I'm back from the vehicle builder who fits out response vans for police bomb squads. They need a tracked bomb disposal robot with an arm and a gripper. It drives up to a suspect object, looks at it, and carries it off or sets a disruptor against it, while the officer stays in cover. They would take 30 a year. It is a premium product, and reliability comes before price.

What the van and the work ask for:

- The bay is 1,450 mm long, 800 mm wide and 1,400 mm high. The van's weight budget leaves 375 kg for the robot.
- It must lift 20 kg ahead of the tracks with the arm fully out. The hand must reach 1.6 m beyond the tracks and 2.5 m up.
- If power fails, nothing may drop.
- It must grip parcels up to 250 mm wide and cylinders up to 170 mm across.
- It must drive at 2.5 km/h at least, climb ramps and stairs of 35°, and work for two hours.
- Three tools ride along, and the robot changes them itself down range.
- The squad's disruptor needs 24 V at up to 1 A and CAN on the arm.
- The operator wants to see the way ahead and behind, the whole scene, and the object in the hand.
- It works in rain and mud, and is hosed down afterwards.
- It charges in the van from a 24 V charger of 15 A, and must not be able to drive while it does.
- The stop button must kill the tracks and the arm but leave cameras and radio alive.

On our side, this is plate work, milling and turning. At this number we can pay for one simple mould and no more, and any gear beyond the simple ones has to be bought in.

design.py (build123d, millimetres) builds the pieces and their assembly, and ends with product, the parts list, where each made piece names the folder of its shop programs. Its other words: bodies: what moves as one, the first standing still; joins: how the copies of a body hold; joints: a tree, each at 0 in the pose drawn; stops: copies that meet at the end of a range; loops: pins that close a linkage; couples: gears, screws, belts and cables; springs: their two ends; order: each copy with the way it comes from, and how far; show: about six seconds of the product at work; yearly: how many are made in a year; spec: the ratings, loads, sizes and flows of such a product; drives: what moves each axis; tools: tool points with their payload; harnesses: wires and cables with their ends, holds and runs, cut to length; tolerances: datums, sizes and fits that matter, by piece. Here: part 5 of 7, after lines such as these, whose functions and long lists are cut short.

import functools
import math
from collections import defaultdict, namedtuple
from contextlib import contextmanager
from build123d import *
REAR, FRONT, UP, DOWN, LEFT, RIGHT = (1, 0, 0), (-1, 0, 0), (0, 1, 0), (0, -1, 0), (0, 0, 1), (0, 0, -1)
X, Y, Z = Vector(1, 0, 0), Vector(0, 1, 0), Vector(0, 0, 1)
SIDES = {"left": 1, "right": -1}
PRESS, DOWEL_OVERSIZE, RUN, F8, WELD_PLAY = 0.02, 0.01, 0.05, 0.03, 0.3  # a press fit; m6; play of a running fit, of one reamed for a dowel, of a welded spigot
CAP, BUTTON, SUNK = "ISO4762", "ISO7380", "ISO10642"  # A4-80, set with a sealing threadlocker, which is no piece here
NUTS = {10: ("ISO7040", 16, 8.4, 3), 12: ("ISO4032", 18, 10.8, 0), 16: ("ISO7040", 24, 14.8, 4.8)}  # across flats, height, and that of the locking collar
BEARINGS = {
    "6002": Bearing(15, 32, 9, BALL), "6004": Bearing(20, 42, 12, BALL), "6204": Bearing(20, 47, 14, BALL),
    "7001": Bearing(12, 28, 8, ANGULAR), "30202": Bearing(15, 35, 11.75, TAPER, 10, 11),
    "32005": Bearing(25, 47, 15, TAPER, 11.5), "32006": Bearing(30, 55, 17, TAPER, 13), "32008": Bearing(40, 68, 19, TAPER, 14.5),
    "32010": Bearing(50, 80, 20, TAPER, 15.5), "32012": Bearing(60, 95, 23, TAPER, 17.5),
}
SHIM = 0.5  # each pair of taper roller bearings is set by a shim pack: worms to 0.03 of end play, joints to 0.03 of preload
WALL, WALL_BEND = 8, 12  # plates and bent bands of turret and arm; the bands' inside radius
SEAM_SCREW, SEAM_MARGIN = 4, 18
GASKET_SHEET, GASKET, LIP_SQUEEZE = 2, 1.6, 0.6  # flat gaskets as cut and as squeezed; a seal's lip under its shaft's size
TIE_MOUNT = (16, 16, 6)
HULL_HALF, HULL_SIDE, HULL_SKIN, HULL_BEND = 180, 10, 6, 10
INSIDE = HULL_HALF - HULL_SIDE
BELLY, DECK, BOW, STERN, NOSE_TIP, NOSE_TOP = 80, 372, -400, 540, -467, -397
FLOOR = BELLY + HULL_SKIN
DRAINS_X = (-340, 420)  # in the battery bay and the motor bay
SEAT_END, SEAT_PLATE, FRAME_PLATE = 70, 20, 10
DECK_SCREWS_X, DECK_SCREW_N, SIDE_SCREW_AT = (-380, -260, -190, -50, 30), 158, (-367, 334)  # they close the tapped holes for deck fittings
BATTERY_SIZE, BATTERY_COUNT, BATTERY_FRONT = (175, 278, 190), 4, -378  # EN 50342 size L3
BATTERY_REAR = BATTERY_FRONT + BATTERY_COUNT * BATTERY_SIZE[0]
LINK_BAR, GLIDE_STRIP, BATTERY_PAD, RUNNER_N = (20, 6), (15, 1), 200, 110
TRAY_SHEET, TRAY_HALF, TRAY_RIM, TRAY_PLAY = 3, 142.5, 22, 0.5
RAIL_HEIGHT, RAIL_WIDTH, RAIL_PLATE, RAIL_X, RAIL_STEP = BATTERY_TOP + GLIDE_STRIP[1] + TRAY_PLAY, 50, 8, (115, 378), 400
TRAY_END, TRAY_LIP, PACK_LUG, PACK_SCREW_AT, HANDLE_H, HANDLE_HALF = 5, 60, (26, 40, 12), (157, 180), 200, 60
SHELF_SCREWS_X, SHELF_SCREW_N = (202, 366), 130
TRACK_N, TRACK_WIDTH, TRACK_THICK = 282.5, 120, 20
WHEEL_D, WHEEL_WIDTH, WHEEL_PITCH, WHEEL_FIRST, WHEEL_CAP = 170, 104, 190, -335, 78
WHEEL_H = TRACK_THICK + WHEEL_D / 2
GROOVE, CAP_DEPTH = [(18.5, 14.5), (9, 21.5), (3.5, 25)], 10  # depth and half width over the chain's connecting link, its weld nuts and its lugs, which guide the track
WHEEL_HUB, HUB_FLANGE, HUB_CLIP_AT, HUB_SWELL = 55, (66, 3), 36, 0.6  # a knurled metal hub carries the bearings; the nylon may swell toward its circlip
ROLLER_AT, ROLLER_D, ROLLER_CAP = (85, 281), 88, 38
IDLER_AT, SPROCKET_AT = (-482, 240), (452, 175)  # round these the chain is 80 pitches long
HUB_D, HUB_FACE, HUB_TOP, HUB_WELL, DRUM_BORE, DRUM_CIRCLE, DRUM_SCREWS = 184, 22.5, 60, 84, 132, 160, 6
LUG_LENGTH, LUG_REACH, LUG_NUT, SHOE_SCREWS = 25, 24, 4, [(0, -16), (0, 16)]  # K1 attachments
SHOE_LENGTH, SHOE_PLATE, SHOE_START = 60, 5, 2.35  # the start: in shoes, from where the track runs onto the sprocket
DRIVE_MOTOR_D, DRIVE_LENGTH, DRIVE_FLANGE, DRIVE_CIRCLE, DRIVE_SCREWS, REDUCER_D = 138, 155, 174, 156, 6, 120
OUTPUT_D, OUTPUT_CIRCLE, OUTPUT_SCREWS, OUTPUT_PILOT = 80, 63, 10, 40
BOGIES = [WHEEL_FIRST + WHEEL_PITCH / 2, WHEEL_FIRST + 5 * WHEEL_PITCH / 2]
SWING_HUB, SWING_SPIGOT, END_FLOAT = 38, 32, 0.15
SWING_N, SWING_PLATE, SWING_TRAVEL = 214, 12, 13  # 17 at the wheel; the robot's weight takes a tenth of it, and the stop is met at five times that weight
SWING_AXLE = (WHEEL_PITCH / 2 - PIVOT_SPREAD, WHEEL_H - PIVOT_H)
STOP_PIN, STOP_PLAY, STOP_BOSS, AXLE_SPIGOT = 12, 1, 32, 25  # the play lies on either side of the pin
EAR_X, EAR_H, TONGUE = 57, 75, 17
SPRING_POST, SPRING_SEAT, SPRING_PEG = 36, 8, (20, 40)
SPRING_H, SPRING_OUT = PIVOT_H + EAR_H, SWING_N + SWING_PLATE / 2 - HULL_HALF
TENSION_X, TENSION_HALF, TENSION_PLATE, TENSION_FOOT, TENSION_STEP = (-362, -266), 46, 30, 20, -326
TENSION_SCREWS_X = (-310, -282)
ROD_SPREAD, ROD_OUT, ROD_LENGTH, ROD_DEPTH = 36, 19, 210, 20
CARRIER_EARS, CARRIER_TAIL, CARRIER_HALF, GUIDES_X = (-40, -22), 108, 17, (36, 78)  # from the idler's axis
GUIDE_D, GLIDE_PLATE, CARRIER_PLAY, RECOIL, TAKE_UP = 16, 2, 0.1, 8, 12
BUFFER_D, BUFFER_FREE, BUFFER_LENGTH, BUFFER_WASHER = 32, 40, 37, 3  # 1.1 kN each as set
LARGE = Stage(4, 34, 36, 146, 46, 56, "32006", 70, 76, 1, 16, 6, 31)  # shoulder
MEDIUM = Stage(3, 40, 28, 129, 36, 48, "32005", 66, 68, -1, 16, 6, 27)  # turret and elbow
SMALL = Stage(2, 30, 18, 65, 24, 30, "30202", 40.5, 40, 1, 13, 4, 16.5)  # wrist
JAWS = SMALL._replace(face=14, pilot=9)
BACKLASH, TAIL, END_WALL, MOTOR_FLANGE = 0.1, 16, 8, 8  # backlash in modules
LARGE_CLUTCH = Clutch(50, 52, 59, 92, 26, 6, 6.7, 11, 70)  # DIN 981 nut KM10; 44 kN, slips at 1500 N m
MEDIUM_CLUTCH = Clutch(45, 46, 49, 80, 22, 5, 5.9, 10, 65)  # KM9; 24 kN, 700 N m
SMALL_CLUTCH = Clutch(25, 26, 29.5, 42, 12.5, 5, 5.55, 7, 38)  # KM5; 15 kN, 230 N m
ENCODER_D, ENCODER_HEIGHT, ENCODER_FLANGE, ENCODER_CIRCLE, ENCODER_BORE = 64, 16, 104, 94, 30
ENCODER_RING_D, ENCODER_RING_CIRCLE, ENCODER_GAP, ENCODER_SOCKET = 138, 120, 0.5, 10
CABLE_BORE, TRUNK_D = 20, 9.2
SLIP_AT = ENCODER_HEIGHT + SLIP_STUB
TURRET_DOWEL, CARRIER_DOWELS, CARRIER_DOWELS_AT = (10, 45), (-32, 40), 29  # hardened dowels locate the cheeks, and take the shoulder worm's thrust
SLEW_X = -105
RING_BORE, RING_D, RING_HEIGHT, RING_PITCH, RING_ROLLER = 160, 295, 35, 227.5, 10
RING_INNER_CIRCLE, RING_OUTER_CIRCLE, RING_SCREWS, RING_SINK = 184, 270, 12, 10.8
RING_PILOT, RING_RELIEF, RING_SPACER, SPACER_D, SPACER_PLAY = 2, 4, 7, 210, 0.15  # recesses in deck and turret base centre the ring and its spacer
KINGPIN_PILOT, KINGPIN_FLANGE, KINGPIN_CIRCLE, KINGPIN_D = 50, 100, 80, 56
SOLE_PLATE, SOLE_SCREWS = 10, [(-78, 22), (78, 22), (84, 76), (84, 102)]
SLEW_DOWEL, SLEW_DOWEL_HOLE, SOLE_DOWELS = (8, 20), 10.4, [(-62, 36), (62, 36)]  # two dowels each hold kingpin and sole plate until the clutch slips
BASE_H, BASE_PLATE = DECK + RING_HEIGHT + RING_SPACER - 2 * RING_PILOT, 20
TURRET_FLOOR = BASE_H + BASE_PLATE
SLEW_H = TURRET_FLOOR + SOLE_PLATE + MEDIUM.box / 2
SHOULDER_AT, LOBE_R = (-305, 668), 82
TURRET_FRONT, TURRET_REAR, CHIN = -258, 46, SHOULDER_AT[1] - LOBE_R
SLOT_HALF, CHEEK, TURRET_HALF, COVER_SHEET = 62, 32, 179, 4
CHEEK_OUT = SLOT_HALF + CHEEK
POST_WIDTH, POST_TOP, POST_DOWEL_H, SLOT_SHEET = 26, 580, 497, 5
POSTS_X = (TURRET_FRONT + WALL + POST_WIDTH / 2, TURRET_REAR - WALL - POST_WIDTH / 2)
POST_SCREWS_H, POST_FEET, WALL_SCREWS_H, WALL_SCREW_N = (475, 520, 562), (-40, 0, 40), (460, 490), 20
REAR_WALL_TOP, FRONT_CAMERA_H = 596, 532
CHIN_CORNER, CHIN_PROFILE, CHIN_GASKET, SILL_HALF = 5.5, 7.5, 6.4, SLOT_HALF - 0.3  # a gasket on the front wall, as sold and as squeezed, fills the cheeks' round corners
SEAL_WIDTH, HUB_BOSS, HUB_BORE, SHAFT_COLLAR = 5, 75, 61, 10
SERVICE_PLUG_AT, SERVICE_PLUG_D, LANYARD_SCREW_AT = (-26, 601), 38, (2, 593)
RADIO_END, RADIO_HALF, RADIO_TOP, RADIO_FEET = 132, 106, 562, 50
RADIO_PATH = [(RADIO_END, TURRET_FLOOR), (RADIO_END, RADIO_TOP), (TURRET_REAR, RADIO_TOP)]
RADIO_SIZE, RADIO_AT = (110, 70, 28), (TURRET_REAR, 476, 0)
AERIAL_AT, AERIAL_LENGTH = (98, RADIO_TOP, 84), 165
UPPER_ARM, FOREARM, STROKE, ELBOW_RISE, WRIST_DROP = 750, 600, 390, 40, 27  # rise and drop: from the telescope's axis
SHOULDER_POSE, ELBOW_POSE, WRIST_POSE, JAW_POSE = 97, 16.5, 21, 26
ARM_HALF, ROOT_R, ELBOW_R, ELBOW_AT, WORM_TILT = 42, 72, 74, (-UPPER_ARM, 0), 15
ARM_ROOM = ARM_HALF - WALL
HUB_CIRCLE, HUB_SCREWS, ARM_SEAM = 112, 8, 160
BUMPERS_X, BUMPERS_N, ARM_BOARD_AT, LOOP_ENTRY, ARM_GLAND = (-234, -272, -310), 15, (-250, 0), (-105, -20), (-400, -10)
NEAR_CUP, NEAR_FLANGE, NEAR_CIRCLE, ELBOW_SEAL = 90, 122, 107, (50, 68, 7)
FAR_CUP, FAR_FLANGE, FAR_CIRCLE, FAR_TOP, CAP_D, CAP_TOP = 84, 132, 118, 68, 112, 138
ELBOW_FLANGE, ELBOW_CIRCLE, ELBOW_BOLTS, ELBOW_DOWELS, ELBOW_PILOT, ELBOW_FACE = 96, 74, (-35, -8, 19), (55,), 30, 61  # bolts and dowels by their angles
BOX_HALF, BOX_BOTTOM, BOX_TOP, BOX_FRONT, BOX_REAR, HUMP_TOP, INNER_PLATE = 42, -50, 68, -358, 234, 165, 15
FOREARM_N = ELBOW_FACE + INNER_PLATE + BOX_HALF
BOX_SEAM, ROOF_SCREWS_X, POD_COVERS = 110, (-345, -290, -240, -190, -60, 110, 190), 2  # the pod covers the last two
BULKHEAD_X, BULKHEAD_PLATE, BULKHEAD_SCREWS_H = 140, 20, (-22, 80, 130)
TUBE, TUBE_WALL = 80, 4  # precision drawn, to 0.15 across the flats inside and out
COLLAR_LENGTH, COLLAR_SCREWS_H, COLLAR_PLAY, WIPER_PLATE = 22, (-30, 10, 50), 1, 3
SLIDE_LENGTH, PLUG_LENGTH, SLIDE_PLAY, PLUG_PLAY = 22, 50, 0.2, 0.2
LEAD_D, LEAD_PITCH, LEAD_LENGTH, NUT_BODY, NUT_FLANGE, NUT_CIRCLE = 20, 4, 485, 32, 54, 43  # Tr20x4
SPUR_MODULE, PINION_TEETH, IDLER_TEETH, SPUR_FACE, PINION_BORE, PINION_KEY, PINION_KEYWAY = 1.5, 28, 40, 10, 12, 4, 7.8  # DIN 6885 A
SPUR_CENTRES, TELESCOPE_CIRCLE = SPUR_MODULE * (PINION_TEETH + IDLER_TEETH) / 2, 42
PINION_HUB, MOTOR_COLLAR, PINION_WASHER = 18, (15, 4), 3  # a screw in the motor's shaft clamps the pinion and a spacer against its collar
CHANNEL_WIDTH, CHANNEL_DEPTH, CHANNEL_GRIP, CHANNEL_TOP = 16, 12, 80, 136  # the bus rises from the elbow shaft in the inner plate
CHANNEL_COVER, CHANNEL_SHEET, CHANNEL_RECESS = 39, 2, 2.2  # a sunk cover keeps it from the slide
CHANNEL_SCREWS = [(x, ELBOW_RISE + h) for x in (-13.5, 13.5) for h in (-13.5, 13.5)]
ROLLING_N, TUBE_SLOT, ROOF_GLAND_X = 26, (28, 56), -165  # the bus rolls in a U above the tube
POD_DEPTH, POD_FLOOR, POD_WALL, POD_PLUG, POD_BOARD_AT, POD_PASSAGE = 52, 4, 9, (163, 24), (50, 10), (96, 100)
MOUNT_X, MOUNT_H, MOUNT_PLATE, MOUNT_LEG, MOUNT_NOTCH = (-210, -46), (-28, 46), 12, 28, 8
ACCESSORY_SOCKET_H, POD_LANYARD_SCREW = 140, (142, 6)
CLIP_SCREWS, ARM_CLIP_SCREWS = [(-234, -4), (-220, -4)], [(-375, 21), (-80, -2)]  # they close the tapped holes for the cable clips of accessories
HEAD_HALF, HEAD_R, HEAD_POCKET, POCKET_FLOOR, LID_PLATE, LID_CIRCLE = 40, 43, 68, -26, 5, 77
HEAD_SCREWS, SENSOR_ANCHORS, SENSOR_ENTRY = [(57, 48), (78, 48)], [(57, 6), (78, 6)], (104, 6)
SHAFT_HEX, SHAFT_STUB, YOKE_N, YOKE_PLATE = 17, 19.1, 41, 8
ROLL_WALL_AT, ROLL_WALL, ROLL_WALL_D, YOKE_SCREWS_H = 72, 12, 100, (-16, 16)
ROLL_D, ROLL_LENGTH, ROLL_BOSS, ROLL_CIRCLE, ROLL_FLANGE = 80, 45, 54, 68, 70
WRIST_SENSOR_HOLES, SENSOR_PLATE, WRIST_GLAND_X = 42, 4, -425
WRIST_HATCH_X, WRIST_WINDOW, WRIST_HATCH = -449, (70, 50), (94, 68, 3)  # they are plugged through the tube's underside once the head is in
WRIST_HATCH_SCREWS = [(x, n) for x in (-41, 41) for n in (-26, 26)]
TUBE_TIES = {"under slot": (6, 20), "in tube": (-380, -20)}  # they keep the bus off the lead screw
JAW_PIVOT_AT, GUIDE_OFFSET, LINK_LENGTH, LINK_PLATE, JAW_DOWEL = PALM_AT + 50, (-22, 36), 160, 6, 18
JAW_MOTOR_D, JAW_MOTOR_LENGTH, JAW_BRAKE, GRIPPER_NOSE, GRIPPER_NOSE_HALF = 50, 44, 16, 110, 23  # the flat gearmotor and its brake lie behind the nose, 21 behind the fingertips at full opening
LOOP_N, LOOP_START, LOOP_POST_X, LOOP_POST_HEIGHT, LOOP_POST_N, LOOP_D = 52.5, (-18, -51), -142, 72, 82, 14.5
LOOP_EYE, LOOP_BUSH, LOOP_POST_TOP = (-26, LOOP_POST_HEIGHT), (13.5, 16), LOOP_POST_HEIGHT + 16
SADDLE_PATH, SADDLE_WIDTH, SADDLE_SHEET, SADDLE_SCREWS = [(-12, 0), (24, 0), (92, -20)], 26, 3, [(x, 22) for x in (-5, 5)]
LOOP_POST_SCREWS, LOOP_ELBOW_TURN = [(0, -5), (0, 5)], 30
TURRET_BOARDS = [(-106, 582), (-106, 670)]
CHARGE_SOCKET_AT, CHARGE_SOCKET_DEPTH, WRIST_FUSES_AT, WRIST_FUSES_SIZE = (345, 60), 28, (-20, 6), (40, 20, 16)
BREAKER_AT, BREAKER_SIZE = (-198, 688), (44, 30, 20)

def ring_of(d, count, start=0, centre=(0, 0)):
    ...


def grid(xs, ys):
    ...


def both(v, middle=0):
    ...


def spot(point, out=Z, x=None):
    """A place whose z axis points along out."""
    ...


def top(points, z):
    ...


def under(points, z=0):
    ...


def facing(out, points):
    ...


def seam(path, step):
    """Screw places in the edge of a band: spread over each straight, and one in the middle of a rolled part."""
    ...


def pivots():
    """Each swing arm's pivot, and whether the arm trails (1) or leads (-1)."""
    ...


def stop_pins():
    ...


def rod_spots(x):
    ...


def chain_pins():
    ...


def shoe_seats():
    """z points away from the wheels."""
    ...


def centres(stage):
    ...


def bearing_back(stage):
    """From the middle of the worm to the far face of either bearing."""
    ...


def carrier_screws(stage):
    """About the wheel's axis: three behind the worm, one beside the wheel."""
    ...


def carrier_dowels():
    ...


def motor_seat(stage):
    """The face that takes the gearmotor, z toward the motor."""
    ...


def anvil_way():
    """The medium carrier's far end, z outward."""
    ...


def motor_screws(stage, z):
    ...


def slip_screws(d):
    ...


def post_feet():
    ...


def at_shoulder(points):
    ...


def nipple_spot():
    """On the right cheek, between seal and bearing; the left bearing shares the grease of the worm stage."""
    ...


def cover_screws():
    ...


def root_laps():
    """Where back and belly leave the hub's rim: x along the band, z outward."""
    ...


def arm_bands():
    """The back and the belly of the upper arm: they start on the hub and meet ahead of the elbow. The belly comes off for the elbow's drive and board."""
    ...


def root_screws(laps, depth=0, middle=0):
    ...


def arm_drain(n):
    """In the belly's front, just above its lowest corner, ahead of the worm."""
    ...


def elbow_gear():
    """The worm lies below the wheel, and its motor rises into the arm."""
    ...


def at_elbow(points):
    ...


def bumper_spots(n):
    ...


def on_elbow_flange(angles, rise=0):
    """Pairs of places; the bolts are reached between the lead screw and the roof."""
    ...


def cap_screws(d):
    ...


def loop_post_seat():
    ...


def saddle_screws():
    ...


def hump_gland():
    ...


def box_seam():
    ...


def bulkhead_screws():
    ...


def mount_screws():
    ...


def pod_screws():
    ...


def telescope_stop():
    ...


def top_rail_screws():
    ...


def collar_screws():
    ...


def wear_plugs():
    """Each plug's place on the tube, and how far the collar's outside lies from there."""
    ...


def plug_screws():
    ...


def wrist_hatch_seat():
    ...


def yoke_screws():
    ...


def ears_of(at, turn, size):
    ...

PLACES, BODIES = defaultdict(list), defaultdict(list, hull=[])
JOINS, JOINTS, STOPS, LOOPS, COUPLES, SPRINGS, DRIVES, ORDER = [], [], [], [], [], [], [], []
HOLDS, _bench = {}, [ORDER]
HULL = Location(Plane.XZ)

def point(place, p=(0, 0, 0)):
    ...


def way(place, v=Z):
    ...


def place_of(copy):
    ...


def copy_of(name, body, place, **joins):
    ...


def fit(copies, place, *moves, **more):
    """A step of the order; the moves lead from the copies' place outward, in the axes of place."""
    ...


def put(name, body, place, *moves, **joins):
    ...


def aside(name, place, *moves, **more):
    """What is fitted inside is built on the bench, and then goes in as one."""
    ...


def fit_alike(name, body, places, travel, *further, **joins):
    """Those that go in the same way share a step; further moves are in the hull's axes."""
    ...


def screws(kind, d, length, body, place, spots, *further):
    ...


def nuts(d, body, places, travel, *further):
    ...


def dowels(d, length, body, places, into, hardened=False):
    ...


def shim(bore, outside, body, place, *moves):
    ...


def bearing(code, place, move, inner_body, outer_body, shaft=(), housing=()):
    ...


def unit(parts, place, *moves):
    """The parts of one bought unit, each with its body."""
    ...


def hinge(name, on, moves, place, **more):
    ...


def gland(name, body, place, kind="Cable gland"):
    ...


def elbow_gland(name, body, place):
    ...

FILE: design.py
def tie_mount(name, body, on, place, bundle=7, *further):
    """The bundle runs along x."""
    HOLDS[name] = {"tie": put("Tie mount", body, place, Z * 10, *further, glue=on), "at": point(place, Z * (TIE_MOUNT[2] + bundle / 2)), "along": way(place, X)}


def flat_at(x, h, n=0):
    """A piece that lies flat: its z points up."""
    return spot((x, h, n), UP)


def plate_at(n, thickness, s):
    """A plate of the side view on the left (s = 1) or right, with its inner face n from the middle."""
    return Pos(0, 0, n if s > 0 else -n - thickness)


def weld_hull():
    """TIG welded, then painted."""
    belly = put("Hull belly", "hull", HULL * Pos(0, 0, -INSIDE))
    wall = put("Hull bulkhead", "hull", HULL * spot((BATTERY_REAR + TRAY_END + TRAY_PLAY, 0, 0), REAR, RIGHT), Y * 300, weld=belly)
    sides = [put("Hull side", "hull", HULL * plate_at(INSIDE, HULL_SIDE, s), Z * 50 * s, weld=[belly, wall]) for s in SIDES.values()]
    for side, s in zip(sides, SIDES.values()):
        fit_alike("Stop boss", "hull", [HULL * spot((*p, s * HULL_HALF), Z * s) for p in stop_pins()], 20, weld=side)
        for x in (0, -RAIL_STEP):
            put("Battery rail", "hull", HULL * spot((x, RAIL_HEIGHT + RAIL_PLATE / 2, 0), Y * -s), Z * -120 * s, weld=side)
        put("Pack lug", "hull", HULL * spot((BATTERY_FRONT, PACK_SCREW_AT[1], s * PACK_SCREW_AT[0]), REAR, RIGHT), Z * -120, weld=side)
    seat_plate = put("Turret seat", "hull", HULL * flat_at(0, DECK - SEAT_PLATE), Z * 50, weld=sides)
    put("Deck frame", "hull", HULL * flat_at(0, DECK - FRAME_PLATE), Z * 50, weld=[*sides, belly, seat_plate])
    put("Hull brow", "hull", HULL, Y * 50, weld=[*sides, seat_plate])
    fit_alike("Drain valve", "hull", [HULL * spot((x, BELLY, 0), DOWN) for x in DRAINS_X], 10)
    for k, (s, x) in enumerate(grid(SIDES.values(), (0, -RAIL_STEP)), 1):
        put("Battery pad", "hull", HULL * spot((x + RAIL_X[0], RAIL_HEIGHT, s * SHELF_SCREW_N), DOWN), Z * 20, X * -800, glue=f"Battery rail-{k}")
    for n in both(RUNNER_N):
        put("Tray runner", "hull", HULL * flat_at(BATTERY_FRONT, FLOOR, n), Z * 20, X * -800, glue=belly)
    screws(BUTTON, 6, 10, "hull", HULL, [flat_at(x, DECK, n) for x, n in grid(DECK_SCREWS_X, both(DECK_SCREW_N))] + top([SIDE_SCREW_AT], HULL_HALF) + under([SIDE_SCREW_AT], -HULL_HALF))


def mount_wheel(name, on, axle, at, kind="Road wheel", small="Wheel", code="6204"):
    """at: the middle of the wheel, z outward."""
    floor = WHEEL_WIDTH / 2 - CAP_DEPTH
    with aside(name, at, Z * 110):
        hub = wheel = put(kind, name, at)
        if kind == "Road wheel":
            hub = put("Wheel hub", name, at, Z * -100, press=wheel)
            put("Hub circlip", name, at * Pos(0, 0, HUB_CLIP_AT), Z * 20, snap=hub)
        bearing(code, at * Pos(0, 0, -WHEEL_WIDTH / 2), Z * -20, on, name, housing=hub)
        bearing(code, at * Pos(0, 0, floor - BEARINGS[code].width), Z * 30, on, name, housing=hub)
    put(f"{small} circlip", on, at * Pos(0, 0, floor), Z * 15, snap=axle)
    put(f"{small} cap", name, at * Pos(0, 0, floor), Z * 15, snap=wheel)
    hinge(name, on, name, at)
    return [name, wheel]


def mount_suspension(side, s):
    out = lambda p, n: HULL * spot((*p, s * n), Z * s)
    pins = [dowels(STOP_PIN, 35, "hull", [out(p, SWING_N + SWING_PLATE - 36)], f"Stop boss-{k}")[0] for k, p in enumerate(stop_pins(), 1 if s > 0 else 5)]
    for x in BOGIES:
        root = out((x, SPRING_H), HULL_HALF) * Rot(0, 0, 90)
        with aside(f"spring post {len(PLACES['Spring post']) + 1}", root, Z * 40):
            dowels(*SPRING_PEG, "hull", [root * spot((0, -SPRING_PEG[1] / 2, SPRING_OUT), Y)], put("Spring post", "hull", root))
        nuts(16, "hull", [out((x, SPRING_H), INSIDE) * Rot(180, 0, 0)], 100, X * (NOSE_TIP - 30 - x))
    ears, axles = [], []
    for k, (pivot, trail) in enumerate(pivots(), 1):
        body, hub = f"{side} swing arm {k}", (pivot[0] + trail * SWING_AXLE[0], WHEEL_H)
        at = HULL * spot((*pivot, s * (SWING_N + SWING_PLATE / 2)), Z * trail, X * trail)
        root = out(pivot, HULL_HALF)
        pin = put("Pivot pin", "hull", root, Z * 40)
        nuts(16, "hull", [out(pivot, INSIDE) * Rot(180, 0, 0)], 25)
        with aside(body, HULL, Z * 60 * s):
            arm = put("Swing arm", body, at)
            axle = put("Wheel axle", body, out(hub, TRACK_N - WHEEL_WIDTH / 2), Z * 20, weld=arm)
            put("Pivot bush", body, root, Z * 40, press=put("Swing hub", body, root, Z * -20, weld=arm))
        put("Wheel circlip", "hull", out(pivot, SWING_N + SWING_PLATE + END_FLOAT), Z * 15, snap=pin)
        hinge(body, "hull", body, at, range=[0, SWING_TRAVEL])
        STOPS.extend({"joint": body, "at": end, "between": [arm, pins[k - 1]]} for end in (0, SWING_TRAVEL))
        ears.append([body, point(at, (EAR_X, EAR_H, 0))])
        axles.append((f"{side} wheel {k}", body, axle, out(hub, TRACK_N)))
    for (x, trail), ear in zip(grid(BOGIES, both(1)), ears):
        at = HULL * spot((x + trail * SPRING_SEAT / 2, SPRING_H, s * (HULL_HALF + SPRING_OUT)), X * trail, Z * s)
        SPRINGS.append({"copy": put("Bogie spring", "hull", at, X * 40), "from": ["hull", point(at)], "to": ear})
    return axles


def mount_tensioner(side, s):
    body, anchor = f"{side} idler carrier", HULL * spot((0, IDLER_AT[1], s * HULL_HALF), Z * s)
    slide, hub = anchor * Pos(IDLER_AT[0], 0), HULL * spot((*IDLER_AT, s * TRACK_N), Z * s)
    rods = lambda x: [anchor * at for at in rod_spots(x)]
    front, back = (IDLER_AT[0] + x for x in CARRIER_EARS)
    washer, nut = back + BUFFER_LENGTH + BUFFER_WASHER, NUTS[12][2]
    put("Glide plate", "hull", slide, Z * 20)
    with aside(f"{side} tensioner", anchor, Z * 60):
        put("Tensioner block", "hull", anchor)
        fit_alike("Tensioner rod", "hull", rods(TENSION_X[0] + ROD_DEPTH - ROD_LENGTH), 30)
        for x in (washer + 2 * nut, washer + nut):
            nuts(12, "hull", rods(x), 130)
        fit_alike("Buffer washer", "hull", rods(washer), 100)
        buffers = fit_alike("Tensioner buffer", "hull", rods(back + BUFFER_LENGTH), 100)
        with aside(body, HULL, X * -200):
            carrier = put("Idler carrier", body, slide)
            axle = put("Idler axle", body, hub * Pos(0, 0, -WHEEL_WIDTH / 2), Z * 30, weld=carrier)
        stop, _ = nuts(12, "hull", rods(front), 50)
        nuts(12, "hull", rods(front - nut), 50)
    screws(BUTTON, 10, 30, "hull", anchor, top(grid(TENSION_SCREWS_X, [0]), TENSION_FOOT))
    guide, _ = fit_alike("Carrier guide", "hull", [slide * Pos(x, 0) for x in GUIDES_X], 40)
    screws(BUTTON, 10, 45, "hull", slide, top(grid(GUIDES_X, [0]), TENSION_PLATE + 5))
    JOINTS.append({"name": f"{side} recoil", "type": "slide", "on": "hull", "moves": body, "at": point(slide, (0, 0, ROD_OUT)), "axis": way(HULL, REAR), "range": [0, RECOIL]})
    STOPS.extend({"joint": f"{side} recoil", "at": at, "between": [carrier, other]} for at, other in ((0, stop), (RECOIL, guide)))
    SPRINGS.extend({"copy": copy, "from": ["hull", point(place_of(copy))], "to": [body, point(place_of(copy), Z * BUFFER_LENGTH)]} for copy in buffers)
    return f"{side} idler", body, axle, hub


def mount_sprocket(side, s):
    body, first = f"{side} sprocket", chain_pins()[0]
    clock = Rot(0, 0, s * math.degrees(math.atan2(first[1] - SPROCKET_AT[1], first[0] - SPROCKET_AT[0])))
    flange, at = HULL * spot((*SPROCKET_AT, s * HULL_HALF), Z * s), HULL * spot((*SPROCKET_AT, s * TRACK_N), Z * s) * clock
    drive = [copy_of("Track drive case", "hull", flange), copy_of("Track drive output", body, flange * clock)]
    fit(drive, flange, Z * (DRIVE_LENGTH + 10))
    screws(CAP, 8, 20, "hull", flange, top(ring_of(DRIVE_CIRCLE, DRIVE_SCREWS), 10))
    with aside(body, at, Z * 100):
        put("Sprocket hub", body, at)
        put("Sprocket rim", body, at, Z * -40)
        teeth = put("Sprocket", body, at, Z * -20)
        put("Sprocket rim", body, at * Rot(180, 0, 0), Z * 20)
        screws(CAP, 8, 60, body, at, under(ring_of(DRUM_CIRCLE, DRUM_SCREWS), -HUB_FACE))
    screws(CAP, 8, 40, body, at, top(ring_of(OUTPUT_CIRCLE, OUTPUT_SCREWS), HUB_TOP - 10))
    hinge(f"{side} track", "hull", body, HULL * Pos(*SPROCKET_AT, s * TRACK_N))
    DRIVES.append({"joint": f"{side} track", "by": drive, "rated": 180, "peak": 260, "speed": 380, "brake": True})
    return teeth


def mount_track(side, s):
    middle = HULL * Pos(0, 0, s * TRACK_N)
    chain = copy_of("Track chain", "hull", middle)
    fit([chain], middle, in_place="wound")  # laid round the wheels and closed at its connecting link
    for k, at in enumerate((middle * at for at in shoe_seats()), 1):
        with aside(f"{side} shoe {k}", at, Z * 5, Vector(way(at.inverse() * HULL)) * s * (TRACK_WIDTH + 10)):
            put("Track pad", "hull", at * Pos(0, 0, SHOE_PLATE), Z * 10, glue=put("Track shoe", "hull", at))
        screws(SUNK, 5, 12, "hull", at, top(SHOE_SCREWS, SHOE_PLATE))
    return chain


def mount_running_gear():
    for side, s in SIDES.items():
        idler = mount_tensioner(side, s)
        axles = mount_suspension(side, s)
        teeth = mount_sprocket(side, s)
        at = HULL * spot((*ROLLER_AT, s * TRACK_N), Z * s)
        axle = put("Roller axle", "hull", at * Pos(0, 0, -WHEEL_WIDTH / 2), Z * 40)
        nuts(16, "hull", [HULL * spot((*ROLLER_AT, s * INSIDE), Z * -s)], 100, X * 150, Y * 130)
        wheels = [mount_wheel(*a) for a in (*axles, idler, (f"{side} roller", "hull", axle, at, "Return roller", "Roller", "6002"))]
        chain = mount_track(side, s)
        COUPLES.extend({"follows": joint, "drive": f"{side} track", "between": [wheel, teeth], "belt": chain} for joint, wheel in wheels)


weld_hull()
mount_running_gear()


def worm_bearing(joint, stage, frame, on, housing, s, travel, shaft=()):
    """s = 1 lies at the gearmotor's end; frame lies in the middle of the wheel, with the worm toward +y."""
    out = X * stage.hand * s
    return bearing(stage.bearing, frame * spot(Y * centres(stage) + out * bearing_back(stage), -out), Z * travel, f"{joint} worm", on, shaft, housing)[0]


def fit_far_bearing(joint, stage, frame, on, housing):
    return worm_bearing(joint, stage, frame, on, housing, -1, 2 * bearing_back(stage) + stage.pilot + 2)


def worm_copy(joint, size, stage, frame, on, wheel_angle, **joins):
    body, clock = f"{joint} worm", (wheel_angle - 90) * stage.teeth + 180
    hinge(body, on, body, frame * spot((0, centres(stage), 0), X))
    return copy_of(f"{size} worm", body, frame * Pos(0, centres(stage), 0) * Rot(clock, 0, 0) * spot((0, 0, 0), X * stage.hand, -Y), **joins)


def fit_worm(joint, size, stage, frame, on, housing, wheel_angle):
    """The worm goes in with both its bearings, where the wheel comes into mesh from the side afterwards."""
    with aside(f"{joint} worm", frame, X * stage.hand * (2 * bearing_back(stage) + 70)):
        shaft = worm_copy(joint, size, stage, frame, on, wheel_angle)
        fit([shaft], frame)
        for s in both(1):
            worm_bearing(joint, stage, frame, on, housing, s, -40, shaft)
    return shaft


def screw_in_worm(joint, size, stage, frame, on, housing, wheel_angle, far_ring):
    """The worm is screwed past its wheel into the far bearing, and the near one follows."""
    shaft = worm_copy(joint, size, stage, frame, on, wheel_angle, press=far_ring)
    fit([shaft], place_of(shaft), Z * (2 * bearing_back(stage) + stage.pilot + 2), lead=round(math.pi * stage.module, 4), at=point(place_of(shaft)))
    worm_bearing(joint, stage, frame, on, housing, 1, -40, shaft)
    return shaft


def fit_gearmotor(joint, stage, frame, on, shaft, *further):
    """Further moves are in the hull's axes."""
    face, title, outside = frame * motor_seat(stage), joint.capitalize(), BEARINGS[stage.bearing].outside
    shim(outside - 6, outside, on, face * Pos(0, 0, -stage.pilot), Z * (TAIL + 4))
    motor = [copy_of(f"{title} gearmotor", on, face), copy_of(f"{title} gearmotor output", f"{joint} worm", place_of(shaft) * Pos(0, 0, bearing_back(stage) + stage.pilot))]
    fit(motor, HULL, Vector(way(HULL.inverse() * face)) * (TAIL + (4 if further else 45)), *further)
    flange, length = (JAW_MOTOR_LENGTH - stage.screw, 50) if stage is JAWS else (MOTOR_FLANGE, MOTOR_FLANGE + 2 * stage.screw)
    spots = motor_screws(stage, flange)
    for pair, side in ((spots[:2], -X), (spots[2:], X)):
        screws(CAP, stage.screw, length, on, face, pair, *((Y * -8, side * 40, *further) if further else ()))
    return shaft, motor


def fit_worm_stage(joint, size, stage, frame, on, housing, wheel_angle):
    return fit_gearmotor(joint, stage, frame, on, fit_worm(joint, size, stage, frame, on, housing, wheel_angle))


def worm_drive(joint, stage, parts, wheel, sense, rated, peak, speed):
    COUPLES.append({"follows": f"{joint} worm", "drive": joint, "ratio": sense * stage.teeth, "between": [parts[0], wheel]})
    DRIVES.append({"joint": joint, "by": parts[1], "rated": rated, "peak": peak, "speed": speed, "brake": True})


def fit_clutch(size, clutch, frame, body, travel):
    put(f"{size} clutch cone", body, frame * Rot(180, 0, 0), Z * -travel)
    wheel = put(f"{size} worm wheel", body, frame, Z * travel)
    put(f"{size} clutch cone", body, frame, Z * travel)
    put(f"{size} disc spring", body, frame * Pos(0, 0, clutch.half), Z * travel)
    put(f"{size} clutch nut", body, frame * Pos(0, 0, clutch.half + clutch.spring), Z * travel)
    return wheel


def fit_encoder(place, on, body, shaft, slip_ring=False, turn=0):
    """With a slip ring, its pillar takes the place of one screw."""
    spots = top(ring_of(ENCODER_CIRCLE, 3, 90), 3)
    JOINS.append([unit([("Encoder stator", on), ("Encoder rotor", body)], place * Rot(0, 0, turn), Z * 35)[1], shaft, "glue"])  # with retaining compound
    screws(CAP, 4, 10, on, place, spots[slip_ring:])
    if slip_ring:
        end = place * Pos(0, 0, SLIP_AT)
        put("Slip ring pillar", on, place * spots[0], Z * 12)
        unit([("Slip ring stator", on), ("Slip ring rotor", body)], end, Z * 20)
        fit_alike("Set screw", body, [end * s for s in slip_screws(ENCODER_BORE - RUN)], 8)


SLEW = HULL * spot((SLEW_X, SLEW_H, 0), UP, LEFT)
SHOULDER_GEAR = HULL * spot((*SHOULDER_AT, CHEEK_OUT + LARGE.box / 2), LEFT, DOWN)
FRONT_WALL, REAR_WALL = HULL * spot((TURRET_FRONT + WALL, 0, 0), FRONT, LEFT), HULL * spot((TURRET_REAR - WALL, 0, 0), REAR, RIGHT)


def mount_slewing_gear():
    level = lambda h: HULL * flat_at(SLEW_X, h)
    dowels(*SLEW_DOWEL, "hull", [level(DECK - RING_RELIEF) * s for s in top(ring_of(KINGPIN_CIRCLE, 2, 90), -SLEW_DOWEL[1] / 2)], "Turret seat-1")
    kingpin = put("Kingpin", "hull", SLEW, Z * 30)
    screws(CAP, 8, 25, "hull", level(DECK - RING_RELIEF), top(ring_of(KINGPIN_CIRCLE, 6), 10))
    unit([("Slewing bearing outer ring", "hull"), ("Slewing bearing inner ring", "turret")], level(DECK - RING_PILOT), Z * 200)
    screws(CAP, 10, 40, "hull", level(DECK - RING_PILOT), top(ring_of(RING_OUTER_CIRCLE, RING_SCREWS), RING_HEIGHT - RING_SINK))
    put("Slewing spacer", "turret", level(DECK - RING_PILOT + RING_HEIGHT), Z * 150)
    with aside("turret base", HULL, Y * 150):
        base = put("Turret base", "turret", level(BASE_H))
        for x, s in zip(POSTS_X, both(1)):
            put("Turret post", "turret", HULL * spot((x, 0, 0), Z * s, X * s), Y * 20)
        screws(CAP, 10, 30, "turret", level(BASE_H), under(post_feet(), 11))
        put("Turret rear wall", "turret", REAR_WALL, Y * 200)
        screws(SUNK, 6, 20, "turret", REAR_WALL, top(grid(both(WALL_SCREW_N), WALL_SCREWS_H), WALL))
        radio = REAR_WALL * Pos(0, RADIO_AT[1], WALL)
        put("Radio", "turret", radio, Z * 20)
        screws(CAP, 5, 10, "turret", radio, top(grid(both(RADIO_SIZE[0] / 2 + 6), [0]), 3))
        put("Radio housing", "turret", HULL * Pos(0, 0, -RADIO_HALF), X * 100)
        screws(CAP, 4, 16, "turret", level(BASE_H), under(grid([RADIO_END - SLEW_X - WALL / 2], both(RADIO_FEET)), 12))
    screws(CAP, 10, 30, "turret", level(BASE_H), top(ring_of(RING_INNER_CIRCLE, RING_SCREWS), BASE_PLATE - 11))
    sole = SLEW * Pos(0, 0, TURRET_FLOOR - SLEW_H)
    with aside("slewing drive", SLEW, Z * 200):
        carrier = put("Medium worm carrier", "turret", SLEW)
        far_ring = fit_far_bearing("turret", MEDIUM, SLEW, "turret", carrier)
        put("Sole plate", "turret", sole, Z * -20)
        screws(SUNK, 8, 20, "turret", sole, under(carrier_screws(MEDIUM)))
    screws(CAP, 8, 25, "turret", sole, top(SOLE_SCREWS, SOLE_PLATE))
    wheel = fit_clutch("Medium", MEDIUM_CLUTCH, SLEW, "hull", 150)
    parts = fit_gearmotor("turret", MEDIUM, SLEW, "turret", screw_in_worm("turret", "Medium", MEDIUM, SLEW, "turret", carrier, 0, far_ring))
    put("Carrier end cap", "turret", SLEW * anvil_way(), Z * 15, press=carrier)
    dowels(*SLEW_DOWEL, "turret", [sole * s for s in top(SOLE_DOWELS, -SLEW_DOWEL[1] / 2)], base)
    bridge = SLEW * Pos(0, 0, MEDIUM.box / 2)
    put("Encoder bridge", "turret", bridge, Z * 100)
    screws(CAP, 8, 20, "turret", bridge, top(carrier_screws(MEDIUM)[:2], WALL))
    fit_encoder(bridge * Pos(0, 0, WALL), "turret", "hull", kingpin, slip_ring=True, turn=120)
    hinge("turret", "hull", "turret", SLEW, range=[-205, 205])  # the controller keeps the arm's ranges by the absolute encoders
    worm_drive("turret", MEDIUM, parts, wheel, -1, 300, 450, 10)


@contextmanager
def cheek_with(side, s, shaft):
    """A cheek goes on with its hood, its bearing and what else is fitted to it."""
    face = HULL * Pos(0, 0, s * SLOT_HALF)
    inner = lambda n: HULL * spot((*SHOULDER_AT, s * n), Z * -s)
    with aside(f"{side} cheek", HULL, Z * 200 * s if s > 0 else Y * 250):
        cheek = put(f"{side.capitalize()} turret cheek", "turret", face)
        put("Turret hood", "turret", HULL * (Pos(0, 0, CHEEK_OUT) if s > 0 else Pos(0, 0, -TURRET_HALF)), Z * 20 * s, weld=cheek)
        bearing("32012", inner(SLOT_HALF + SEAL_WIDTH + BEARINGS["32012"].width), Z * 40, "upper arm", "turret", shaft, cheek)
        put("Shoulder seal", "turret", inner(SLOT_HALF) * Rot(180, 0, 0), Z * -15, press=cheek)
        yield
    for k, x in enumerate(POSTS_X, 1):
        dowels(*TURRET_DOWEL, "turret", [HULL * spot((x, POST_DOWEL_H, s * (SLOT_HALF - 16)), Z * s)], f"Turret post-{k}", hardened=True)
    screws(CAP, 10, 40, "turret", HULL, facing(Z * s, [(*p, s * (CHEEK_OUT - 12)) for p in grid(POSTS_X, POST_SCREWS_H)]))


def mount_shoulder():
    shaft = "Shoulder shaft-1"
    with cheek_with("right", -1, shaft):
        for at in TURRET_BOARDS:
            fit_board("Joint amplifier", "turret", HULL * spot((*at, -SLOT_HALF - WALL), RIGHT))
    with aside("upper arm", HULL, Z * 300):
        build_upper_arm()
    shim(BEARINGS["32012"].bore, HUB_BOSS, "upper arm", ARM * Pos(0, 0, SLOT_HALF + SEAL_WIDTH - SHIM), Z * 130)
    with cheek_with("left", 1, shaft):
        with aside("shoulder drive", SHOULDER_GEAR, Z * 120):
            carrier = put("Large worm carrier", "turret", SHOULDER_GEAR)
            far_ring = fit_far_bearing("shoulder", LARGE, SHOULDER_GEAR, "turret", carrier)
        dowels(*TURRET_DOWEL, "turret", [HULL * s for s in under(at_shoulder(carrier_dowels()), CHEEK_OUT + 16)], ["Left turret cheek-1", carrier], hardened=True)
        screws(CAP, 8, 35, "turret", HULL, under(at_shoulder(carrier_screws(LARGE)), SLOT_HALF + 10))
    wheel = fit_clutch("Large", LARGE_CLUTCH, SHOULDER_GEAR * Rot(0, 0, SHOULDER_POSE), "upper arm", 100)
    screw = screw_in_worm("shoulder", "Large", LARGE, SHOULDER_GEAR, "turret", carrier, SHOULDER_POSE, far_ring)
    parts = fit_gearmotor("shoulder", LARGE, SHOULDER_GEAR, "turret", screw, Z * 100)
    with aside("turret front", HULL, X * -12, Z * 400):
        wall = put("Turret front wall", "turret", FRONT_WALL)
        for n in both((TURRET_HALF + SILL_HALF) / 2):
            put("Chin gasket", "turret", HULL * Pos(TURRET_FRONT, CHIN - CHIN_GASKET, n), Y * 10, glue=wall)
        fit_driving_camera("turret", FRONT_WALL * Pos(0, FRONT_CAMERA_H, WALL))
    screws(SUNK, 6, 20, "turret", FRONT_WALL, top(grid(both(WALL_SCREW_N), WALL_SCREWS_H), WALL))
    put("Grease nipple", "turret", place_of("Right turret cheek-1") * nipple_spot(), Z * 10)
    lobe = HULL * spot((*SHOULDER_AT, -CHEEK_OUT), RIGHT)
    tie_mount("on cheek", "turret", "Right turret cheek-1", lobe * Location((115, 40), 50), 3)
    put("Arm breaker", "turret", HULL * spot((*BREAKER_AT, -CHEEK_OUT), RIGHT, UP), Z * 100)
    screws(CAP, 5, 10, "turret", HULL, under(ears_of(BREAKER_AT, 90, BREAKER_SIZE), -CHEEK_OUT - 3))
    put("Encoder ring", "turret", lobe, Z * 100)
    screws(CAP, 5, 20, "turret", lobe, top(ring_of(ENCODER_RING_CIRCLE, 4, 45), WALL))
    fit_encoder(lobe * Pos(0, 0, WALL), "turret", "upper arm", shaft)
    hinge("shoulder", "turret", "upper arm", HULL * spot(SHOULDER_AT, RIGHT), range=[SHOULDER_POSE - 144, SHOULDER_POSE + 85])
    worm_drive("shoulder", LARGE, parts, wheel, -1, 1000, 1300, 5)


def fit_service_plug(body, place, wall):
    put("Service plug", body, place, Z * 15)
    put("Plug nut", body, place * spot((0, 0, -wall), -Z), Z * 60)


def fit_slot_floor():
    h = POST_TOP + GASKET
    floor = HULL * flat_at(0, h)
    with aside("slot floor", floor, Z * 100):
        plate = put("Slot floor", "turret", floor)
        put("Slot gasket", "turret", floor * Pos(0, 0, -GASKET_SHEET), Z * -20, glue=plate)
        gland("loop start", "turret", floor * Pos(*LOOP_START, SLOT_SHEET), "Conduit gland")
        tie_mount("across slot", "turret", plate, HULL * spot((-4, h, -10), DOWN, RIGHT), 9)
    screws(BUTTON, 5, 16, "turret", floor, top(grid(POSTS_X, both(WALL_SCREW_N)), SLOT_SHEET))


def fit_loop_post():
    foot = HULL * loop_post_seat()
    at = foot * spot((0, 0, 0), -X, -Y)
    post, saddle = put("Loop post", "turret", at, Y * 20), at * spot((LOOP_EYE[0] + 2 - SADDLE_WIDTH / 2, LOOP_POST_TOP, 0), X, -Z)
    screws(CAP, 5, 20, "turret", foot, top(LOOP_POST_SCREWS, 10))
    put("Loop saddle", "turret", saddle, Y * 20)
    screws(BUTTON, 4, 10, "turret", saddle, saddle_screws())
    put("Loop bush", "turret", at * Pos(LOOP_EYE), Z * 25, glue=post)


def close_turret():
    put("Aerial", "turret", HULL * spot(AERIAL_AT, UP), Z * 15)
    for side, s in SIDES.items():
        outside = lambda points, n: facing(Z * s, [(*p, s * (n + COVER_SHEET)) for p in points])
        put("Radio cover", "turret", HULL * plate_at(RADIO_HALF, COVER_SHEET, s), Z * 100 * s)
        screws(BUTTON, SEAM_SCREW, 12, "turret", HULL, outside(seam(RADIO_PATH, 70), RADIO_HALF))
        with aside(f"{side} turret cover", HULL, Z * 30 * s):
            cover = put("Turret cover", "turret", HULL * plate_at(TURRET_HALF + GASKET, COVER_SHEET, s))
            put("Turret gasket", "turret", HULL * plate_at(TURRET_HALF + GASKET - GASKET_SHEET, GASKET_SHEET, s), Z * -20 * s, glue=cover)
            fit_service_plug("turret", HULL * outside([SERVICE_PLUG_AT], TURRET_HALF + GASKET)[0], COVER_SHEET)
            screws(BUTTON, SEAM_SCREW, 6, "turret", HULL, outside([LANYARD_SCREW_AT], TURRET_HALF + GASKET))
        screws(BUTTON, SEAM_SCREW, 12, "turret", HULL, outside(cover_screws(), TURRET_HALF + GASKET))


ARM = HULL * Pos(SHOULDER_AT) * Rot(0, 0, SHOULDER_POSE - 90)
ELBOW_GEAR = ARM * elbow_gear()
ELBOW = ELBOW_GEAR * Rot(180, 0, 0)
FORE = ARM * Pos(*ELBOW_AT, FOREARM_N) * Rot(0, 0, -ELBOW_POSE) * Pos(0, -ELBOW_RISE)
ELBOW_SHAFT = FORE * spot((0, ELBOW_RISE, -FOREARM_N), RIGHT, FRONT)
BULKHEAD, SLIDE = FORE * spot((BULKHEAD_X, 0, 0), REAR, RIGHT), FORE * spot((BULKHEAD_X, 0, 0), FRONT, LEFT)
HEAD = FORE * Pos(-FOREARM, -WRIST_DROP)
YOKE = HEAD * Rot(0, 0, WRIST_POSE)
ROLL = YOKE * spot((-ROLL_WALL_AT - ROLL_WALL, 0, 0), FRONT, LEFT)
GRIPPER = YOKE * spot((-JAW_PIVOT_AT, 0, 0), UP, FRONT)

def build_upper_arm():
    body, left, right = "upper arm", (lambda p: top(p, ARM_HALF)), (lambda p: under(p, -ARM_HALF))
    hub = put("Shoulder hub", body, ARM)
    with aside("keyed shoulder shaft", ARM, Z * -250):
        put("Shoulder key", body, ARM, X * 15, press=put("Shoulder shaft", body, ARM, press=hub))
    put("Left upper arm plate", body, ARM * Pos(0, 0, ARM_ROOM), Z * 160)
    screws(SUNK, 8, 25, body, ARM, left(ring_of(HUB_CIRCLE, HUB_SCREWS)))
    put("Loop elbow", body, ARM * Pos(*LOOP_ENTRY, ARM_HALF) * Rot(0, 0, LOOP_ELBOW_TURN), Z * 10)
    cup = put("Elbow output cup", body, ELBOW, Z * -30)
    screws(SUNK, 5, 16, body, ELBOW, under(ring_of(NEAR_CIRCLE, 6), -ARM_HALF - 8))
    put("Elbow seal", body, ELBOW * Pos(0, 0, -ARM_HALF - 8), Z * -10, press=cup)
    bearing("32010", ELBOW * Pos(0, 0, -ARM_HALF), Z * 30, "forearm", body, "Elbow shaft-1", cup)
    with aside("elbow shaft", ELBOW_SHAFT, Z * -150):
        shaft = put("Elbow shaft", "forearm", ELBOW_SHAFT)
        dowels(8, 20, "forearm", [ELBOW_SHAFT * s for s in under(on_elbow_flange(ELBOW_DOWELS), 9.5 - ELBOW_FACE)], shaft)
    wheel = fit_clutch("Medium", MEDIUM_CLUTCH, ELBOW_SHAFT, "forearm", 120)
    with aside("elbow drive", ELBOW_GEAR, Y * 80):
        carrier = put("Medium worm carrier", body, ELBOW_GEAR)
        parts = fit_worm_stage("elbow", "Medium", MEDIUM, ELBOW_GEAR, body, carrier, -ELBOW_POSE - WORM_TILT)
        put("Carrier end cap", body, ELBOW_GEAR * anvil_way(), Z * 15, press=carrier)
    screws(SUNK, 8, 20, body, ARM, left(at_elbow(carrier_screws(MEDIUM)[:2])))
    fit_alike("Root gasket", body, [ARM * at * Pos(0, 0, -WALL - GASKET) for at in root_laps()], 20, glue=hub)
    back, belly = (seam(path, ARM_SEAM) for path in arm_bands())
    put("Upper arm back", body, ARM * Pos(0, 0, -ARM_ROOM), Z * -130)
    screws(SUNK, 5, 20, body, ARM, root_screws(root_laps()[:1]))
    screws(BUTTON, SEAM_SCREW, 16, body, ARM, left(back))
    screws(BUTTON, SEAM_SCREW, 6, body, ARM, left(ARM_CLIP_SCREWS))
    tie_mount("in upper arm", body, "Left upper arm plate-1", ARM * spot((-365, 16, ARM_ROOM), RIGHT))
    fit_board("Joint amplifier", body, ARM * spot((*ARM_BOARD_AT, ARM_ROOM), RIGHT))
    put("Right upper arm plate", body, ARM * Pos(0, 0, -ARM_HALF), Z * -90)
    screws(SUNK, 8, 25, body, ARM, right(ring_of(HUB_CIRCLE, HUB_SCREWS)))
    screws(SUNK, 8, 20, body, ARM, right(at_elbow(carrier_screws(MEDIUM))))
    screws(BUTTON, SEAM_SCREW, 16, body, ARM, right(back))
    shim(BEARINGS["32008"].bore, 50, "forearm", ELBOW * Pos(0, 0, ARM_HALF + 1 - SHIM), Z * 50)
    with aside("elbow encoder cup", ELBOW, Z * 60):
        cup = put("Elbow encoder cup", body, ELBOW)
        bearing("32008", ELBOW * spot((0, 0, ARM_HALF + 1 + BEARINGS["32008"].width), -Z), Z * 35, "forearm", body, shaft, cup)
    screws(SUNK, 5, 16, body, ELBOW, top(ring_of(FAR_CIRCLE, 6), ARM_HALF + 8))
    fit_encoder(ELBOW * Pos(0, 0, FAR_TOP), body, "forearm", shaft, slip_ring=True)
    put("Elbow cap", body, ELBOW, Z * 80)
    screws(BUTTON, 4, 10, body, ELBOW, cap_screws(CAP_D))
    gland("upper arm", body, ARM * right([ARM_GLAND])[0])
    gland("elbow cap", body, ELBOW * Pos(0, 0, CAP_TOP))
    put("Upper arm belly", body, ARM * Pos(0, 0, -ARM_ROOM), Y * -120)  # once the bus is plugged into the elbow's board
    screws(SUNK, 5, 20, body, ARM, root_screws(root_laps()[1:]))
    screws(BUTTON, SEAM_SCREW, 16, body, ARM, left(belly) + right(belly))
    put("Drain valve", body, ARM * arm_drain(0), Z * 10)
    fit_alike("Arm bumper", body, [ARM * s for s in bumper_spots(BUMPERS_N)], 10)
    hinge("elbow", body, "forearm", ELBOW, range=[-200 - ELBOW_POSE, 20 - ELBOW_POSE])
    worm_drive("elbow", MEDIUM, parts, wheel, -1, 420, 600, 8.7)


def build_telescope_drive():
    gears = lambda k, turn: BULKHEAD * Pos(0, k * SPUR_CENTRES, BULKHEAD_PLATE) * Rot(0, 0, turn)
    wall = put("Forearm bulkhead", "forearm", BULKHEAD)
    bearing("7001", BULKHEAD, Z * -15, "lead screw", "forearm", "Lead screw-1", wall)
    bearing("7001", BULKHEAD * Pos(0, 0, BULKHEAD_PLATE - BEARINGS["7001"].width), Z * 15, "lead screw", "forearm", "Lead screw-1", wall)
    screw = put("Lead screw", "lead screw", BULKHEAD, Z * -50)
    motor = unit([("Telescope gearmotor", "forearm"), ("Telescope gearmotor output", "telescope motor")], BULKHEAD * Pos(0, 2 * SPUR_CENTRES), Z * -40)
    screws(SUNK, 5, 30, "forearm", gears(2, 0), top(ring_of(TELESCOPE_CIRCLE, 4, 45), 0))
    put("Pinion spacer", "telescope motor", place_of(motor[1]), Z * 35)
    for k, body, shaft in ((0, "lead screw", screw), (2, "telescope motor", motor[1])):
        put("Pinion key", body, gears(k, 0), X * 5, press=shaft)
    driven = put("Telescope pinion", "lead screw", gears(0, 0), Z * 25)
    nuts(10, "lead screw", [gears(0, 0) * Pos(0, 0, SPUR_FACE + 2)], 10)
    driver = put("Telescope pinion", "telescope motor", gears(2, 0), Z * 20)
    put("Pinion washer", "telescope motor", gears(2, 0) * Pos(0, 0, SPUR_FACE + 2), Z * 10)
    screws(CAP, 4, 12, "telescope motor", gears(2, 0), top([(0, 0)], SPUR_FACE + 2 + PINION_WASHER))
    idler = put("Telescope idler gear", "telescope idler", gears(1, 180 / IDLER_TEETH), Z * 20)
    put("Idler stud", "forearm", gears(1, 0), Z * 30)
    for k, body in enumerate(("lead screw", "telescope idler", "telescope motor")):
        hinge(body, "forearm", body, gears(k, 0))
    COUPLES.extend([{"follows": "lead screw", "drive": "telescope", "ratio": 360 / LEAD_PITCH, "between": [screw, "Lead nut-1"], "unit": True},
                    {"follows": "telescope idler", "drive": "lead screw", "ratio": -PINION_TEETH / IDLER_TEETH, "between": [idler, driven]},
                    {"follows": "telescope motor", "drive": "telescope idler", "ratio": -IDLER_TEETH / PINION_TEETH, "between": [driver, idler]}])
    DRIVES.append({"joint": "telescope", "by": motor, "rated": 1200, "peak": 1800, "speed": 28, "brake": True})


def build_forearm():
    body, inner, outer = "forearm", (lambda p: under(p, -BOX_HALF - INNER_PLATE)), (lambda p: top(p, BOX_HALF + WALL))
    roof = FORE * flat_at(0, BOX_TOP - WALL)
    with aside("forearm box", FORE, Z * 20):
        plate = put("Forearm inner plate", body, FORE * Pos(0, 0, -BOX_HALF - INNER_PLATE))
        put("Channel grommet", body, FORE * flat_at(0, CHANNEL_GRIP, -BOX_HALF - CHANNEL_DEPTH / 2), Y * -20, glue=plate)
        put("Forearm floor", body, FORE * Pos(0, 0, -BOX_HALF), Z * 100)
        put("Accessory socket", body, FORE * spot((BOX_REAR, ACCESSORY_SOCKET_H, 0), REAR), Z * 15)
        with aside("telescope drive", FORE, Z * 100):
            build_telescope_drive()
        with aside("roof", FORE, X * -80, Z * 100):
            tie_mount("under roof", body, put("Forearm roof", body, roof), FORE * spot((ROOF_GLAND_X + 36, BOX_TOP - WALL, 2 - ROLLING_N), DOWN), 6.5)
            gland("roof", body, roof * Pos(ROOF_GLAND_X, ROLLING_N - 8, WALL), "Small cable gland")
        with aside("hump", FORE, Z * 100):
            hump = put("Forearm hump", body, FORE * Pos(0, 0, -BOX_HALF))
            put("Camera socket", body, ARM_SOCKET, Z * 20, weld=hump)
            tie_mount("under hump", body, hump, FORE * spot((45, HUMP_TOP - WALL, -8), DOWN, (1, 0, 1)), TRUNK_D)
            gland("hump", body, place_of(hump) * hump_gland(), "Small cable gland")
        screws(SUNK, 6, 25, body, FORE, inner(bulkhead_screws()))
        screws(SUNK, SEAM_SCREW, 25, body, FORE, inner(box_seam()))
    screws(CAP, 8, 16, body, FORE, top(on_elbow_flange(ELBOW_BOLTS, ELBOW_RISE), -BOX_HALF - 8.5), Z * 100)
    cover = FORE * Pos(0, 0, -BOX_HALF - CHANNEL_RECESS)
    put("Channel cover", body, cover, Z * 100)
    screws(SUNK, 3, 8, body, cover, top(CHANNEL_SCREWS, CHANNEL_SHEET), Z * 100)
    with aside("inner tube", FORE, X * -520):
        slide = put("Slide block", "telescope", SLIDE)
        nut = SLIDE * Pos(0, 0, SLIDE_LENGTH + PLUG_LENGTH)
        put("Lead nut", "telescope", nut, Z * 40)
        screws(CAP, 5, 30, "telescope", nut, top(ring_of(NUT_CIRCLE, 4, 45), 8))
        with aside("tube with ties", FORE, X * -80):
            tube = put("Inner tube", "telescope", FORE)
            tie_mount("on tube", "telescope", tube, FORE * flat_at(TUBE_SLOT[1] + 28, TUBE / 2, ROLLING_N), 6.5)
            for (name, at), out in zip(TUBE_TIES.items(), (REAR, FRONT)):
                tie_mount(name, "telescope", tube, FORE * spot((*at, TUBE / 2 - TUBE_WALL), RIGHT, REAR), 6.5, out * 200)
        screws(SUNK, 6, 16, "telescope", FORE, top(plug_screws(), TUBE / 2) + under(plug_screws(), -TUBE / 2))
    plate = put("Forearm outer plate", body, FORE * Pos(0, 0, BOX_HALF), Z * 20)
    screws(SUNK, 6, 20, body, FORE, outer(bulkhead_screws()))
    screws(BUTTON, SEAM_SCREW, 16, body, FORE, outer(box_seam()[:-POD_COVERS]))
    screws(SUNK, SEAM_SCREW, 16, body, FORE, outer(box_seam()[-POD_COVERS:]))
    stop, = dowels(8, 16, body, [FORE * Pos(*telescope_stop(), BOX_HALF - 8)], plate)
    collar = FORE * spot((BOX_FRONT, 0, 0), FRONT, LEFT)
    put("Guide collar", body, collar, Z * 210)
    with aside("wiper", collar, Z * 210):
        wiper = put("Tube wiper", body, collar * Pos(0, 0, COLLAR_LENGTH))
        fit_alike("Wiper spacer", body, [collar * s for s in top(collar_screws(), COLLAR_LENGTH)], 10, press=wiper)
    put("Wiper plate", body, collar * Pos(0, 0, COLLAR_LENGTH + GASKET), Z * 210)
    screws(CAP, 5, 40, body, collar, top(collar_screws(), COLLAR_LENGTH + GASKET + WIPER_PLATE))
    fit_alike("Wear plug", body, [collar * at * Pos(0, 0, RUN) for at, _ in wear_plugs()], 35)
    screws(BUTTON, SEAM_SCREW, 6, body, FORE, outer(CLIP_SCREWS))
    put("Accessory rail", body, roof * Pos(0, 0, WALL), Z * 20)
    screws(BUTTON, 5, 16, body, roof, top(top_rail_screws(), WALL + 10))
    put("Accessory mount", body, FORE * Pos(0, 0, BOX_HALF + WALL), Z * 20)
    screws(BUTTON, 8, 20, body, FORE, top(mount_screws(), BOX_HALF + WALL + MOUNT_PLATE))
    fit_board("Joint amplifier", body, FORE * outer([POD_BOARD_AT])[0])
    put("Wrist fuses", body, FORE * outer([WRIST_FUSES_AT])[0] * Rot(0, 0, 90), Z * 20)
    screws(CAP, 5, 10, body, FORE, top(ears_of(WRIST_FUSES_AT, 90, WRIST_FUSES_SIZE), BOX_HALF + WALL + 3))
    JOINTS.append({"name": "telescope", "type": "slide", "on": body, "moves": "telescope", "at": point(FORE), "axis": way(FORE, FRONT), "range": [0, STROKE]})
    STOPS.extend([{"joint": "telescope", "at": 0, "between": [slide, "Forearm bulkhead-1"]}, {"joint": "telescope", "at": STROKE, "between": [slide, stop]}])


def close_forearm():
    pod = FORE * Pos(0, 0, BOX_HALF + WALL + GASKET)
    with aside("pod", pod, Z * 60):
        put("Pod gasket", "forearm", pod * Pos(0, 0, -GASKET_SHEET), Z * -20, glue=put("Forearm pod", "forearm", pod))
        fit_service_plug("forearm", pod * Pos(*POD_PLUG, POD_DEPTH), POD_FLOOR)
        screws(BUTTON, SEAM_SCREW, 6, "forearm", pod, top([POD_LANYARD_SCREW], POD_DEPTH))
    screws(CAP, 4, 60, "forearm", pod, top(pod_screws(), POD_DEPTH))
    hatch = FORE * wrist_hatch_seat() * Pos(0, 0, GASKET)
    with aside("wrist hatch", hatch, Z * 20):
        put("Wrist hatch gasket", "telescope", hatch * Pos(0, 0, -GASKET_SHEET), Z * -20, glue=put("Wrist hatch", "telescope", hatch))
    screws(BUTTON, 4, 10, "telescope", hatch, top(WRIST_HATCH_SCREWS, WRIST_HATCH[2]))


def build_wrist():
    body = "telescope"
    with aside("wrist head", HEAD, X * -190):
        head = put("Wrist head", body, HEAD)
        far_ring = fit_far_bearing("wrist", SMALL, HEAD, body, head)
        bearing("6004", HEAD * spot((0, 0, POCKET_FLOOR), -Z), Z * -90, "yoke", body, "Wrist shaft-1", head)
        with aside("wrist clutch", HEAD, Z * 100):
            shaft = put("Wrist shaft", "yoke", YOKE)
            wheel = fit_clutch("Small", SMALL_CLUTCH, YOKE, "yoke", 70)
        with aside("wrist lid", HEAD, Z * 30):
            bearing("6004", HEAD * Pos(0, 0, -POCKET_FLOOR), Z * -15, "yoke", body, shaft, put("Wrist lid", body, HEAD))
        screws(SUNK, 3, 12, body, HEAD, top(ring_of(LID_CIRCLE, 4, 45), HEAD_HALF))
        parts = fit_gearmotor("wrist", SMALL, HEAD, body, screw_in_worm("wrist", "Small", SMALL, HEAD, body, head, WRIST_POSE, far_ring))
    screws(SUNK, 6, 16, body, HEAD, top(HEAD_SCREWS, TUBE / 2) + under(HEAD_SCREWS + SENSOR_ANCHORS, -TUBE / 2))
    elbow_gland("wrist", body, FORE * spot((WRIST_GLAND_X, -18, -TUBE / 2), RIGHT, FRONT))  # the cable lies along the tube, and clears the upper arm when the forearm folds
    for s in both(1):
        put("Yoke cheek", "yoke", YOKE * spot((0, 0, s * YOKE_N), Z * s), Z * 20, press=shaft)
    with aside("roll unit", ROLL, Z * 30):
        put("Roll wall", "yoke", ROLL * Pos(0, 0, -ROLL_WALL))
        actuator = unit([("Roll actuator case", "yoke"), ("Roll actuator output", "gripper")], ROLL, Z * 20)
        screws(SUNK, 5, 20, "yoke", ROLL, under(ring_of(ROLL_CIRCLE, 4, 45), -ROLL_WALL))
    screws(SUNK, 6, 16, "yoke", YOKE, top(yoke_screws(), YOKE_N + YOKE_PLATE) + under(yoke_screws(), -YOKE_N - YOKE_PLATE))
    put("Sensor magnet", "yoke", YOKE * Pos(0, 0, YOKE_N + YOKE_PLATE), Z * 10, glue=shaft)
    arm = HEAD * Pos(0, 0, YOKE_N + YOKE_PLATE + 1)
    put("Sensor grommet", body, HEAD * Pos(*SENSOR_ENTRY, TUBE / 2), Z * 10, glue="Inner tube-1")
    fit_alike("Sensor spacer", body, [HEAD * s for s in top(SENSOR_ANCHORS, TUBE / 2)], 20)
    put("Sensor arm", body, arm, Z * 10)
    screws(BUTTON, 6, 30, body, arm, top(SENSOR_ANCHORS, SENSOR_PLATE))
    put("Wrist sensor", body, arm * Pos(0, 0, SENSOR_PLATE), Z * 10)
    screws(CAP, 4, 10, body, arm, top(ring_of(WRIST_SENSOR_HOLES, 2, 90), SENSOR_PLATE + 6))
    hinge("wrist", body, "yoke", HEAD * Rot(180, 0, 0), range=[WRIST_POSE - 120, WRIST_POSE + 80])
    worm_drive("wrist", SMALL, parts, wheel, -1, 145, 200, 12)
    hinge("gripper roll", "yoke", "gripper", ROLL)
    DRIVES.append({"joint": "gripper roll", "by": actuator, "rated": 30, "peak": 50, "speed": 45, "brake": True})
